We sell household goods to families, and customers keep asking for a small wooden step stool. A child stands on it at the sink, an adult uses it to reach a shelf, and it also serves as a low seat.

1. Volume is 200 a year. We want to buy at 60 euros or less each.
2. It carries a 120 kg user (1,200 N) anywhere on the top, with no damage at 1.5 times that load. The middle of the top gives no more than 1.5 mm under 1,200 N.
3. Anything within 100 mm of the floor that a shoe can stand on takes the same load.
4. Stepping on and off pushes the top lengthwise with up to 300 N. This must not loosen it.
5. It stays on its feet with the full weight at any edge of the top.
6. The step is 240 to 310 mm high. The top is at least 400 mm long and 190 mm deep.
7. It stands in a floor space of 520 by 350 mm.
8. It weighs no more than 3.5 kg and is carried in one hand from either end. The hand needs an opening at least 80 mm wide and 60 mm high.
9. It lives in heated kitchens and bathrooms, takes splashes, and must not split or open up as the seasons change. The grain should stay visible.
10. It stands on a flat floor without rocking, and has no sharp edges where hands or bare feet touch it.

The designer's answer:

**1. What the loads ask for**

The user may stand on one corner, so I let a single leg take all 1,200 N. A 300 N push at step height, about 275 mm, puts 300 × 0.275 = 82.5 N·m into the joints that keep the ends upright. A shoe on a low bar may stand right beside a joint, which is harder on that joint than a load at mid-span.

**2. Two H-shaped ends, five rails and a flat top**

- Four separate legs set into the top would each take about a quarter of the 82.5 N·m at one angled joint, and the top would have to be thick enough to hold them.
- Solid board ends would add up to 0.3 kg, and they would still need a hand opening and a relieved sole.
- An H-shaped end gives two feet, a tie between the legs and a hand opening in one flat outline. The top rests directly on the leg ends, so no fastener carries the weight.

The top is 460 mm long and 214 mm deep. The stool is 510 mm long over its foot blocks and 278 mm high on its pads.

**3. Legs that lean 10°**

Upright legs would leave no margin under the front edge of the top. At 15° the base would be 214 + 2 × 256 × tan 15° = 351 mm deep, which is over the limit, and a leg's head would no longer overlap its foot in plan.

At 10° the base is 304 mm deep. It reaches 45 mm beyond the top at front and back. With legs 66 mm wide, head and foot overlap by 21 mm.

The lean still spreads the legs. With 1,200 N on one leg, the 118 mm high cross piece pulls with 1,200 × 45 / 187 = 289 N. At its mortise the section is 19 × 118 − 13 × 40 = 1,722 mm², so the mean stress is 0.17 MPa. That is low even across the grain.

**4. Pine, with the grain arranged to move together**

The stool holds about 6.26 litres of wood: 1.87 in the top, 1.90 in the ends, 1.73 in the four side rails, 0.49 in the stretcher and 0.27 in the foot blocks. Pine at 0.51 kg/l gives 3.2 kg. Beech at 0.72 would give 4.5 kg, which is over the limit, and it costs more.

The grain runs upright through the whole end frame, cross piece and foot blocks included, and lengthwise in the top. Both therefore swell in the same direction, by an estimated 2 to 3 mm a year. A cross piece with level grain would hold the legs while the top moved.

**5. A top stiffened by its aprons**

A 19 mm top alone, spanning 422 mm, would sag 1,200 × 422³ / (48 × 9,000 × 122,000) = 1.7 mm. A slightly thicker board would cure that, but it would not stop the ends folding. Two aprons, 19 × 53 mm, do both jobs. Glued under the edges, they make a channel with about 2.3 million mm⁴, which sags 0.1 mm. The top's own dishing between the aprons comes on top of that.

A single board 214 mm wide is dear and prone to cupping, so the top is glued from boards 62 and 152 mm wide. The seam lies over the front legs, 4 mm outside the hand opening.

**6. Rails at three heights against folding**

Two aprons, two floor rails and a central stretcher give ten rail ends. Shared evenly, each takes 8.3 N·m. Without the floor rails, six ends would take 13.8 N·m each.

Glue holds poorly on end grain, so each end has a stub tenon 8 × 38 mm and 12 mm long. Its cheeks offer about 780 mm² after the corner reliefs. Two 6 mm dowels of the same depth would offer 2 × π × 6 × 12 = 452 mm². The mortises are 13 mm deep and leave 6 mm of wood, so the outside stays closed.

**7. A floor rail that will be trodden on**

The floor rails end 0.5 mm above the legs' soles, and the pads lift them to 3.5 mm above the floor, so the stool stands on its feet. Trodden in the middle, a rail sags an estimated 1.2 mm and bears it all, at 1,200 × 422 / 4 ÷ (19 × 53² / 6) = 14 MPa plus 1,200 × sin 10° × 422 / 4 ÷ (53 × 19² / 6) = 7 MPa from its lean, 21 MPa in all. At 1.5 times the load that is 32 MPa, against about 80 for clear pine, so knots must stay out of its middle.

The hard case for the joints is a 100 mm wide shoe against a frame. One tenon then takes 1,200 × 372 / 422 = 1,058 N. The peak shear at its root is 1.5 × 1,058 / (8 × 38) = 5.2 MPa, against about 9 for clear pine.

**8. One side rail for four places**

Both edges are bevelled to lie level when the rail leans. Turned over, an apron becomes a floor rail. The bevelled tenon won't enter end for end, and it sits 2.5 mm off centre, so a rail put in upside down shows a 5 mm step.

**9. Making 200 a year**

Dies would not pay at this volume or price. Saw, router and a drilling jig are enough.

- **End frame:** a blank is sawn from an edge-glued panel. The router cuts the mortises from the inner face, and the outline. Inside corners keep a 3 mm radius, and 4 mm reliefs clear the square tenon corners. The head holes are bored in a jig. Both ends are the same piece.
- **Side rails and stretcher:** sawn, tenoned and cut to height, all 422 mm between shoulders. The side rails are bevelled in leaning jaws.
- **Top boards:** sawn, jointed, glued oversize, then routed as one panel.
- **Foot blocks:** four, sawn from pine planed to 25 mm, 30 mm wide and 90 mm high.
- **Foot pads:** four, cut with a knife round a template from 3 mm non-marking rubber sheet. Each covers the soles of a leg and its block.
- **Bought:** four fluted beech dowels, 6 × 30 mm, and 28 steel brads, 1.2 × 38 mm.
- **Finish:** clear varnish, which sheds splashes and shows the grain. Glue faces stay bare.

**10. Putting it together while the glue is open**

1. Glue and rout the top; sand the inner faces.
2. Lay one end frame down and glue in the five rails.
3. Glue the second frame onto the free tenons.
4. Stand the base on a flat plate and glue a dowel into each leg head.
5. Glue on the top, which draws the base square. It has round holes over one frame and slots over the other, with 1 mm of float each way for the frames' spacing.
6. Clamp, and check that it doesn't rock.
7. Shoot the brads through the frames into the rails. They hold the joints shut while the glue sets.
8. Glue a foot block onto each leg's outer face, beside the brads and with its sole on the plate, and clamp.
9. Let it cure, sand, break the remaining edges and varnish.
10. Fix the pads to the bare soles with contact glue, and check again that it doesn't rock.

**11. Check against the brief**

1. **Volume and price:** 200 a year suits these processes. Price not costed, and to be added up against the 60 euros before release; pine, one side rail for four places and the absence of dies serve it.
2. **Load and sag:** to be tested. Even without aprons the top sees only 1.5 × 1,200 × 422 / 4 ÷ (214 × 19² / 6) = 15 MPa, against about 80 for clear pine. Total sag is estimated at under 1 mm.
3. **Low footholds:** to be tested. At 1.5 times the load the tenon root reaches 7.8 MPa, so the margin is thin and knots must stay away from the joints. The corner reliefs leave the tenon almost no ledge to rest on, so its glued cheeks take 1.5 × 1,058 / 780 = 2.0 MPa across the grain, about all that pine bears. Rounded tenons, which need no reliefs, must be worked out before release. A foot block's top, 93 mm up, is a foothold too; it passes the load straight down to the floor, at 1.5 × 1,200 / (30 × 25) = 2.4 MPa along the grain.
4. **Lengthwise push:** to be tested.
5. **Weight at any edge:** met, with 42 mm in hand at front and back, where the pads end, and 25 mm at the ends. Without the foot blocks the rounded soles would stop 1.5 mm inside the ends of the top, and a full 300 N push towards the near end would tip the stool once the user stood more than about 165 mm from the middle. The blocks and their pads reach 25 mm past the top, 255 mm from the middle. That moves the limit to 255 − (300 × 278 − 31 × 255) / 1,200 = 192 mm, with 31 N for the stool's own weight. It is only 12 mm beyond the middle of a 100 mm shoe at the end, 180 mm. Lighter users tip it sooner: at the full push and with a shoe there, anyone under (300 × 278 − 31 × 255) / (255 − 180) = 1,007 N does. This stays open. The top must be shortened, with the frames moved in under it and the feet still reaching 255 mm from the middle, the buyer asked what push goes with a lighter user, and the result tried out.
6. **Step and top:** met; 278 mm high on its pads, within 240 to 310, and 460 × 214 mm against 400 × 190.
7. **Floor space:** met; 510 × 304 mm with the blocks, in 520 × 350.
8. **Mass and carrying:** mass not shown; it is 3.2 kg of the 3.5 as drawn, pads included, but pine 8% denser would use up the rest. Blanks must be weighed and dense ones refused. The opening is met; it is 128 mm high against 60, and 82 mm wide against 80 right under the top, where it is narrowest. Legs 3 mm wider would leave 82 − 2 × 3 = 76 mm there, which is too narrow; the slimmer legs cost some overlap between head and foot.
9. **Splashes and seasons:** to be tested. The glued rail ends cross the grain of the frames, over 60 mm at most.
10. **Rocking and edges:** rocking to be tested on the plate for each stool. The tread, the frames' outer faces, the foot blocks and the rails' free edges are rounded to 1.5 mm; the others rely on sanding, to be felt over on each stool.

Other weak spots:

- A hump of more than 3.5 mm under a floor rail can make the stool rock. Without the pads, 0.5 mm would do it.
- Only friction holds the feet, and a wet floor reduces it. Bare wooden soles would slip sooner, so the rubber pads lie under legs and blocks alike, out to the blocks' ends. Their grip on a wet floor is to be tested.
- With the whole load on the outer edge of one foot block, its glued face sees 1.5 × 1,200 × 25 / (30 × 90² / 6) = 1.1 MPa across the grain, about half of what pine bears. This is to be tested as well.
- The foot blocks stand out 25 mm past the top, where a toe can catch. Shorter ones would let it tip sooner, so the buyer must be asked whether they may stay.
- An adult's shoe overhangs the 214 mm top; whether it should be deeper is a question for the buyer.
- The cross piece, 131 mm above the floor, is no step, but someone may still stand on it. If it were only 76 mm high, 1,200 N on its middle would give 1,200 × 127 / 4 ÷ (19 × 76² / 6) = 2 MPa across the grain before the mortise is counted, which is close to what pine bears. Its underside therefore comes down to 10 mm above the legs' soles. That gives 1,200 × 127 / 4 ÷ (19 × 118² / 6) = 0.9 MPa, or 1.0 with the mortise, to be confirmed by test.

design.py (build123d, millimetres) builds the pieces and their assembly, and ends with product, the parts list, where each made piece names the folder of its shop programs. Its other words: joins: how the copies of a body hold; order: each copy with the way it comes from, and how far; carries: the load of its use; yearly: how many are made in a year; spec: the ratings, loads, sizes and flows of such a product.

FILE: design.py
"""Pine step stool: two H-shaped end frames on blocks and pads, five rails and a top of two boards."""
from math import cos, radians, tan

from build123d import *


BOARD = 19
LENGTH = 460
HEIGHT = 278                # on the pads; heights on frames and rails count from the legs' soles
BASE_DEPTH = 304
SPLAY = 10                  # of the legs, from upright
EASE = 1.5                  # on tread, outer faces of the frames, foot blocks and free edges of the rails; other edges are sanded, drawn sharp

LEG_W = 66                  # leaves the hand over 80 mm right under the top
CROSS_LOW = 10              # underside of the cross piece
CROSS_HIGH = 128
CORNER_R = 3                # inside corners keep the cutter's radius

SIDE_RAIL_H = 53            # along the slope; one section for aprons and floor rails
FLOOR_GAP = 0.5             # above the legs' soles; with the pads, a trodden floor rail stays clear of the floor
STRETCHER_H = 60            # flush with the top of the cross piece
NARROW_W = 62               # front board of the top

BLOCK_W, BLOCK_T, BLOCK_H = 30, 25, 90  # on the outer face of each leg, beside the brads; carries the sole past the top
PAD_W, PAD_T = 62, 3        # rubber, under each leg and its block
PAD_INSET = 3               # from the front or back edge of a leg's sole

TENON_T, TENON_W, TENON_L = 8, 38, 12  # on both ends of every rail
TENON_PLAY = 0.2            # glue line, both sides together
EDGE_SHOULDER = 10          # from a side rail's tenon to the edge that meets top or floor
RELIEF_D = 4                # in the corners of a mortise, for the square tenon
DOWEL_D, DOWEL_L = 6, 30    # a fluted beech dowel in the head of each leg locates the top
DOWEL_PLAY = 0.1            # glue line
DOWEL_IN_TOP = 12
DOWEL_FLOAT = 1             # each way along the top, in the slots over the far frame
GLUE_ROOM = 1               # under the end of a tenon or dowel

BRAD_D, BRAD_L = 1.2, 38    # 18 gauge, shot through the frames into the tenons
BRAD_HEAD_D = 2
BRAD_HEAD_H = 1
BRAD_PROUD = 0.05
BRAD_INSET = 14             # from a rail's edges

DUTY = 1200                 # newtons: a user of 120 kg
SHOVE = 300                 # newtons along the top, as the user steps on or off
SHOE_W = 100                # a shoe may stand on a floor rail right against a frame

SLOPE, UPRIGHT = tan(radians(SPLAY)), cos(radians(SPLAY))
LEG_H = HEIGHT - PAD_T - BOARD
RAIL_L = LENGTH - 2 * BOARD  # between the shoulders
TOP_DEPTH = BASE_DEPTH - 2 * LEG_H * SLOPE
WIDE_W = TOP_DEPTH - NARROW_W
SEAM_X = NARROW_W - TOP_DEPTH / 2
TENON_Z = SIDE_RAIL_H / 2 - EDGE_SHOULDER - TENON_W / 2
MORTISE_DEPTH = TENON_L + GLUE_ROOM
TOP_HOLE = DOWEL_IN_TOP + GLUE_ROOM
HEAD_HOLE = DOWEL_L - DOWEL_IN_TOP + GLUE_ROOM
FRAME_Y = (LENGTH - BOARD) / 2
ON_BASE = (Align.CENTER, Align.CENTER, Align.MIN)
SIDES = (Rot(0, 0, 0), Rot(0, 0, 180))


def leg_x(z):
    """How far the outer edge of a leg is from the middle, at height z."""
    return BASE_DEPTH / 2 - z * SLOPE


def side_rail_place(z, turn):
    """A side rail that is flush with the front slope, its middle at height z."""
    return Pos(-leg_x(z) + BOARD / 2 / UPRIGHT, 0, z) * Rot(0, SPLAY + turn, 0)


def pair(height, inset):
    """Two places up a rail's end, each inset from an edge."""
    return [(0, -height / 2 + inset), (0, height / 2 - inset)]


def strip(thick, height, slope=0, middle=0):
    """Corners of the section of a rail or tenon, whose two edges rise by slope across it."""
    x, z = thick / 2, height / 2
    return [(u, middle + v + u * slope) for u, v in ((-x, -z), (x, -z), (x, z), (-x, z))]


APRON = side_rail_place(LEG_H - SIDE_RAIL_H / 2 * UPRIGHT, 0)
FLOOR_RAIL = side_rail_place(FLOOR_GAP + SIDE_RAIL_H / 2 * UPRIGHT, 180)
SIDE_RAILS = [side * rail for rail in (APRON, FLOOR_RAIL) for side in SIDES]
STRETCHER = Pos(0, 0, CROSS_HIGH - STRETCHER_H / 2)


def on_rails(side_rail_points, stretcher_points):
    """Points on the ends of the five rails, rail by rail, as (x, z) on an end frame."""
    ends = [(rail, side_rail_points) for rail in SIDE_RAILS] + [(STRETCHER, stretcher_points)]
    places = [[(rail * Pos(x, 0, z)).position for x, z in points] for rail, points in ends]
    return [[(place.X, place.Z) for place in end] for end in places]


def around_tenons(margin):
    """Four corners round each tenon, so far outside it."""
    thick, wide = TENON_T + 2 * margin, TENON_W + 2 * margin
    return on_rails(strip(thick, wide, SLOPE, TENON_Z), strip(thick, wide))


MORTISES = around_tenons(TENON_PLAY / 2)
RELIEFS = sum(around_tenons(-RELIEF_D / 4), [])
BRADS = sum(on_rails([(0, 0), *pair(SIDE_RAIL_H, BRAD_INSET)], pair(STRETCHER_H, BRAD_INSET)), [])
HEAD_DOWELS = [side * (TOP_DEPTH - LEG_W) / 2 for side in (-1, 1)]
FEET = [side * (BASE_DEPTH / 2 - PAD_INSET - PAD_W / 2) for side in (-1, 1)]  # middles of the foot blocks and pads

# Right half of an end frame, from the top of the cross piece round the leg to its underside
HALF_FRAME = [
    (leg_x(CROSS_HIGH) - LEG_W, CROSS_HIGH),
    (leg_x(LEG_H) - LEG_W, LEG_H),
    (leg_x(LEG_H), LEG_H),
    (leg_x(0), 0),
    (leg_x(0) - LEG_W, 0),
    (leg_x(CROSS_LOW) - LEG_W, CROSS_LOW),
]
FRAME_OUTLINE = HALF_FRAME + [(-x, z) for x, z in reversed(HALF_FRAME)]


def make_end_frame():
    """Two legs and their cross piece, grain upright. The inner face is y = 0."""
    # Cut from a panel of edge-glued boards, which is drawn as one solid
    with BuildPart() as frame:
        with BuildSketch(Plane.XZ) as outline:
            Polygon(*reversed(FRAME_OUTLINE), align=None)
            fillet(outline.vertices().filter_by_position(Axis.Y, CROSS_LOW - 1, CROSS_HIGH + 1), CORNER_R)
        extrude(amount=BOARD)
        outer_edges = frame.faces().sort_by(Axis.Y)[0].edges()
        fillet(outer_edges - outer_edges.group_by(Axis.Z)[-1], EASE)
        # Mortises for the rails and dowel holes for the top
        with BuildSketch(Plane.XZ):
            for corners in MORTISES:
                Polygon(*corners, align=None)
            with Locations(RELIEFS):
                Circle(RELIEF_D / 2)
        extrude(amount=MORTISE_DEPTH, mode=Mode.SUBTRACT)
        with Locations([(x, -BOARD / 2, LEG_H) for x in HEAD_DOWELS]):
            Hole(DOWEL_D / 2, HEAD_HOLE)
    return frame.part


def make_side_rail():
    """Both edges are bevelled to lie level. The free one is eased: down on an apron, up on a floor rail."""
    with BuildPart() as rail:
        with BuildSketch(Plane.XZ) as section:
            Polygon(*strip(BOARD, SIDE_RAIL_H, SLOPE), align=None)
            fillet(section.vertices().sort_by(Axis.Y)[:2], EASE)
        extrude(amount=RAIL_L / 2, both=True)
        # The tenons are bevelled like the edges, so that the rail doesn't go in end for end
        with BuildSketch(Plane.XZ):
            Polygon(*strip(TENON_T, TENON_W, SLOPE, TENON_Z), align=None)
        extrude(amount=RAIL_L / 2 + TENON_L, both=True)
    return rail.part


def make_stretcher():
    with BuildPart() as stretcher:
        with BuildSketch(Plane.XZ):
            RectangleRounded(BOARD, STRETCHER_H, EASE)
        extrude(amount=RAIL_L / 2, both=True)
        # Tenons
        with BuildSketch(Plane.XZ):
            Rectangle(TENON_T, TENON_W)
        extrude(amount=RAIL_L / 2 + TENON_L, both=True)
    return stretcher.part


def make_foot_block():
    """Grain upright. The glued face is y = 0 and the sole z = 0."""
    with BuildPart() as block:
        Box(BLOCK_W, BLOCK_T, BLOCK_H, align=(Align.CENTER, Align.MAX, Align.MIN))
        back = block.faces().sort_by(Axis.Y)[-1].edges()
        sole = block.faces().sort_by(Axis.Z)[0].edges()
        fillet(block.edges() - back - sole, EASE)
    return block.part


def make_foot_pad():
    """Covers the soles of a leg and its block. The frame's inner face is y = 0."""
    with BuildPart() as pad:
        with BuildSketch():
            for width, length in ((PAD_W, BOARD), (BLOCK_W, BOARD + BLOCK_T)):
                Rectangle(width, length, align=(Align.CENTER, Align.MAX))
        extrude(amount=PAD_T)
    return pad.part


def top_board(edge, dowel_x):
    """From the seam, x = 0, to the free edge at x = edge. The underside is z = 0."""
    with BuildPart() as board:
        with Locations((edge / 2, 0, 0)):
            Box(abs(edge), LENGTH, BOARD, align=ON_BASE)
        seam = board.faces().filter_by(Axis.X).sort_by(SortBy.DISTANCE)[0].edges()
        under = board.faces().sort_by(Axis.Z)[0].edges()
        fillet(board.edges() - seam - under, EASE)
        # A hole for the near leg's dowel and a slot for the far one's
        with BuildSketch():
            with Locations((dowel_x - SEAM_X, -FRAME_Y)):
                Circle(DOWEL_D / 2)
            with Locations((dowel_x - SEAM_X, FRAME_Y)):
                SlotCenterToCenter(2 * DOWEL_FLOAT, DOWEL_D, rotation=90)
        extrude(amount=TOP_HOLE, mode=Mode.SUBTRACT)
    return board.part


def make_narrow_top_board():
    return top_board(-NARROW_W, HEAD_DOWELS[0])


def make_wide_top_board():
    return top_board(WIDE_W, HEAD_DOWELS[1])


def make_dowel():
    """z = 0 is the joint; the short end points up."""
    with BuildPart() as dowel:
        with Locations((0, 0, DOWEL_IN_TOP - DOWEL_L)):
            Cylinder((DOWEL_D - DOWEL_PLAY) / 2, DOWEL_L, align=ON_BASE)
        chamfer(dowel.edges().filter_by(GeomType.CIRCLE), DOWEL_D / 10)
    return dowel.part


def make_brad():
    """z = 0 is the top of the head; the shank points down."""
    with BuildPart() as brad:
        with BuildSketch(Plane.XZ):
            Polygon((0, 0), (0, -BRAD_L), (BRAD_D / 2, BRAD_D - BRAD_L), (BRAD_D / 2, -BRAD_HEAD_H),
                    (BRAD_HEAD_D / 2, -BRAD_HEAD_H), (BRAD_HEAD_D / 2, 0), align=None)
        revolve(axis=Axis.Z)
    return brad.part


if __name__ == "__main__":
    frame, side_rail, dowel, brad = make_end_frame(), make_side_rail(), make_dowel(), make_brad()
    lift = Pos(0, 0, PAD_T)  # the pads stand on the floor, z = 0
    seam = lift * Pos(SEAM_X, 0, LEG_H)
    outward = Rot(90, 0, 0)
    block, pad = make_foot_block(), make_foot_pad()
    assembly = Compound(children=[
        *[lift * side * Pos(0, -RAIL_L / 2, 0) * frame for side in SIDES],  # End frame
        *[lift * place * side_rail for place in SIDE_RAILS],  # Side rail
        lift * STRETCHER * make_stretcher(),  # Stretcher-1
        seam * make_narrow_top_board(),  # Narrow top board-1
        seam * make_wide_top_board(),  # Wide top board-1
        *[lift * Pos(x, y, LEG_H) * dowel for y in (-FRAME_Y, FRAME_Y) for x in HEAD_DOWELS],  # Dowel
        *[lift * side * Pos(x, -LENGTH / 2 - BRAD_PROUD, z) * outward * brad for side in SIDES for x, z in BRADS],  # Brad
        *[lift * side * Pos(x, -LENGTH / 2, 0) * block for side in SIDES for x in FEET],  # Foot block
        *[side * Pos(x, -RAIL_L / 2, 0) * pad for side in SIDES for x in FEET],  # Foot pad
    ])


def copies(name, first, count):
    return [f"{name}-{first + i}" for i in range(count)]


near_frame, far_frame = frames = copies("End frame", 1, 2)
rails = copies("Side rail", 1, len(SIDE_RAILS)) + ["Stretcher-1"]
narrow, wide = "Narrow top board-1", "Wide top board-1"
dowels = copies("Dowel", 1, 2 * len(HEAD_DOWELS))
blocks, pads = copies("Foot block", 1, 2 * len(FEET)), copies("Foot pad", 1, 2 * len(FEET))

glued = [(narrow, wide), (narrow, rails[0]), (wide, rails[1])]
glued += [(frame, piece) for frame in frames for piece in (*rails, narrow, wide)]
glued += [(dowel, frames[i // 2]) for i, dowel in enumerate(dowels)]
glued += [(dowel, (narrow, wide)[i % 2]) for i, dowel in enumerate(dowels)]
glued += [(block, frames[i // 2]) for i, block in enumerate(blocks)]
glued += [(pad, piece) for i, pad in enumerate(pads) for piece in (frames[i // 2], blocks[i])]

# The whole stool is sanded and takes clear varnish after gluing; each piece lists it as a masked coat
PINE = {"material": "pine", "finish": "pine"}
product = {
    "name": "Pine step stool",
    "yearly": 200,
    "pieces": {
        "End frame": {"folder": "end_frame", **PINE},
        "Side rail": {"folder": "side_rail", **PINE},
        "Stretcher": {"folder": "stretcher", **PINE},
        "Narrow top board": {"folder": "narrow_top_board", **PINE},
        "Wide top board": {"folder": "wide_top_board", **PINE},
        "Dowel": {"bought": f"fluted beech dowel {DOWEL_D} x {DOWEL_L}", "material": "beech", "finish": "beech"},
        "Brad": {"bought": f"brad nail 18 gauge {BRAD_D} x {BRAD_L}", "material": "steel", "finish": "zinc steel"},
        "Foot block": {"folder": "foot_block", **PINE},
        "Foot pad": {"folder": "foot_pad", "material": "rubber", "finish": "rubber"},
    },
    # The brads are driven through the frames into the rails, and hold by the grip of the wood
    "joins": [[a, b, "glue"] for a, b in glued],
    "order": [
        # The top is edge-glued oversize and then routed as one panel; its boards are drawn as routed
        {"group": "top", "steps": [{"put": [wide]}, {"put": [narrow], "from": [-1, 0, 0], "travel": BOARD}]},
        {"put": [far_frame]},
        {"put": rails, "from": [0, -1, 0], "travel": 2 * TENON_L},
        {"put": [near_frame], "from": [0, -1, 0], "travel": 2 * TENON_L},
        # The top goes on while the glue is open, and draws the base square before it is nailed
        {"put": dowels, "from": [0, 0, 1], "travel": DOWEL_L},
        {"put": ["@top"], "from": [0, 0, 1], "travel": DOWEL_L},
        {"put": copies("Brad", 1, len(BRADS)), "from": [0, -1, 0], "travel": BRAD_L + 10},
        {"put": copies("Brad", 1 + len(BRADS), len(BRADS)), "from": [0, 1, 0], "travel": BRAD_L + 10},
        {"put": blocks[:len(FEET)], "from": [0, -1, 0], "travel": BLOCK_T},
        {"put": blocks[len(FEET):], "from": [0, 1, 0], "travel": BLOCK_T},
        # The pads go on after the varnish
        {"put": pads, "from": [0, 0, -1], "travel": BLOCK_T},
    ],
    "carries": [{"on": [narrow, wide], "newtons": DUTY}],
    "spec": {
        "size": [BASE_DEPTH, LENGTH + 2 * BLOCK_T, HEIGHT],
        "loads": [
            {"on": wide, "newtons": DUTY, "way": [0, 0, -1], "at": [0, 0, HEIGHT]},
            {"on": narrow, "newtons": DUTY, "way": [0, 0, -1], "at": [(NARROW_W - TOP_DEPTH) / 2, 0, HEIGHT]},
            *[{"on": rails[2], "newtons": DUTY, "way": [0, 0, -1],
               "at": [FLOOR_RAIL.position.X + SIDE_RAIL_H / 2 * UPRIGHT * SLOPE, y, PAD_T + FLOOR_GAP + SIDE_RAIL_H * UPRIGHT]}
              for y in (0, (SHOE_W - RAIL_L) / 2)],
            {"on": blocks[0], "newtons": DUTY, "way": [0, 0, -1], "at": [FEET[0], -(LENGTH + BLOCK_T) / 2, PAD_T + BLOCK_H]},
            {"on": wide, "newtons": SHOVE, "way": [0, 1, 0], "at": [0, 0, HEIGHT]},
        ],
    },
}
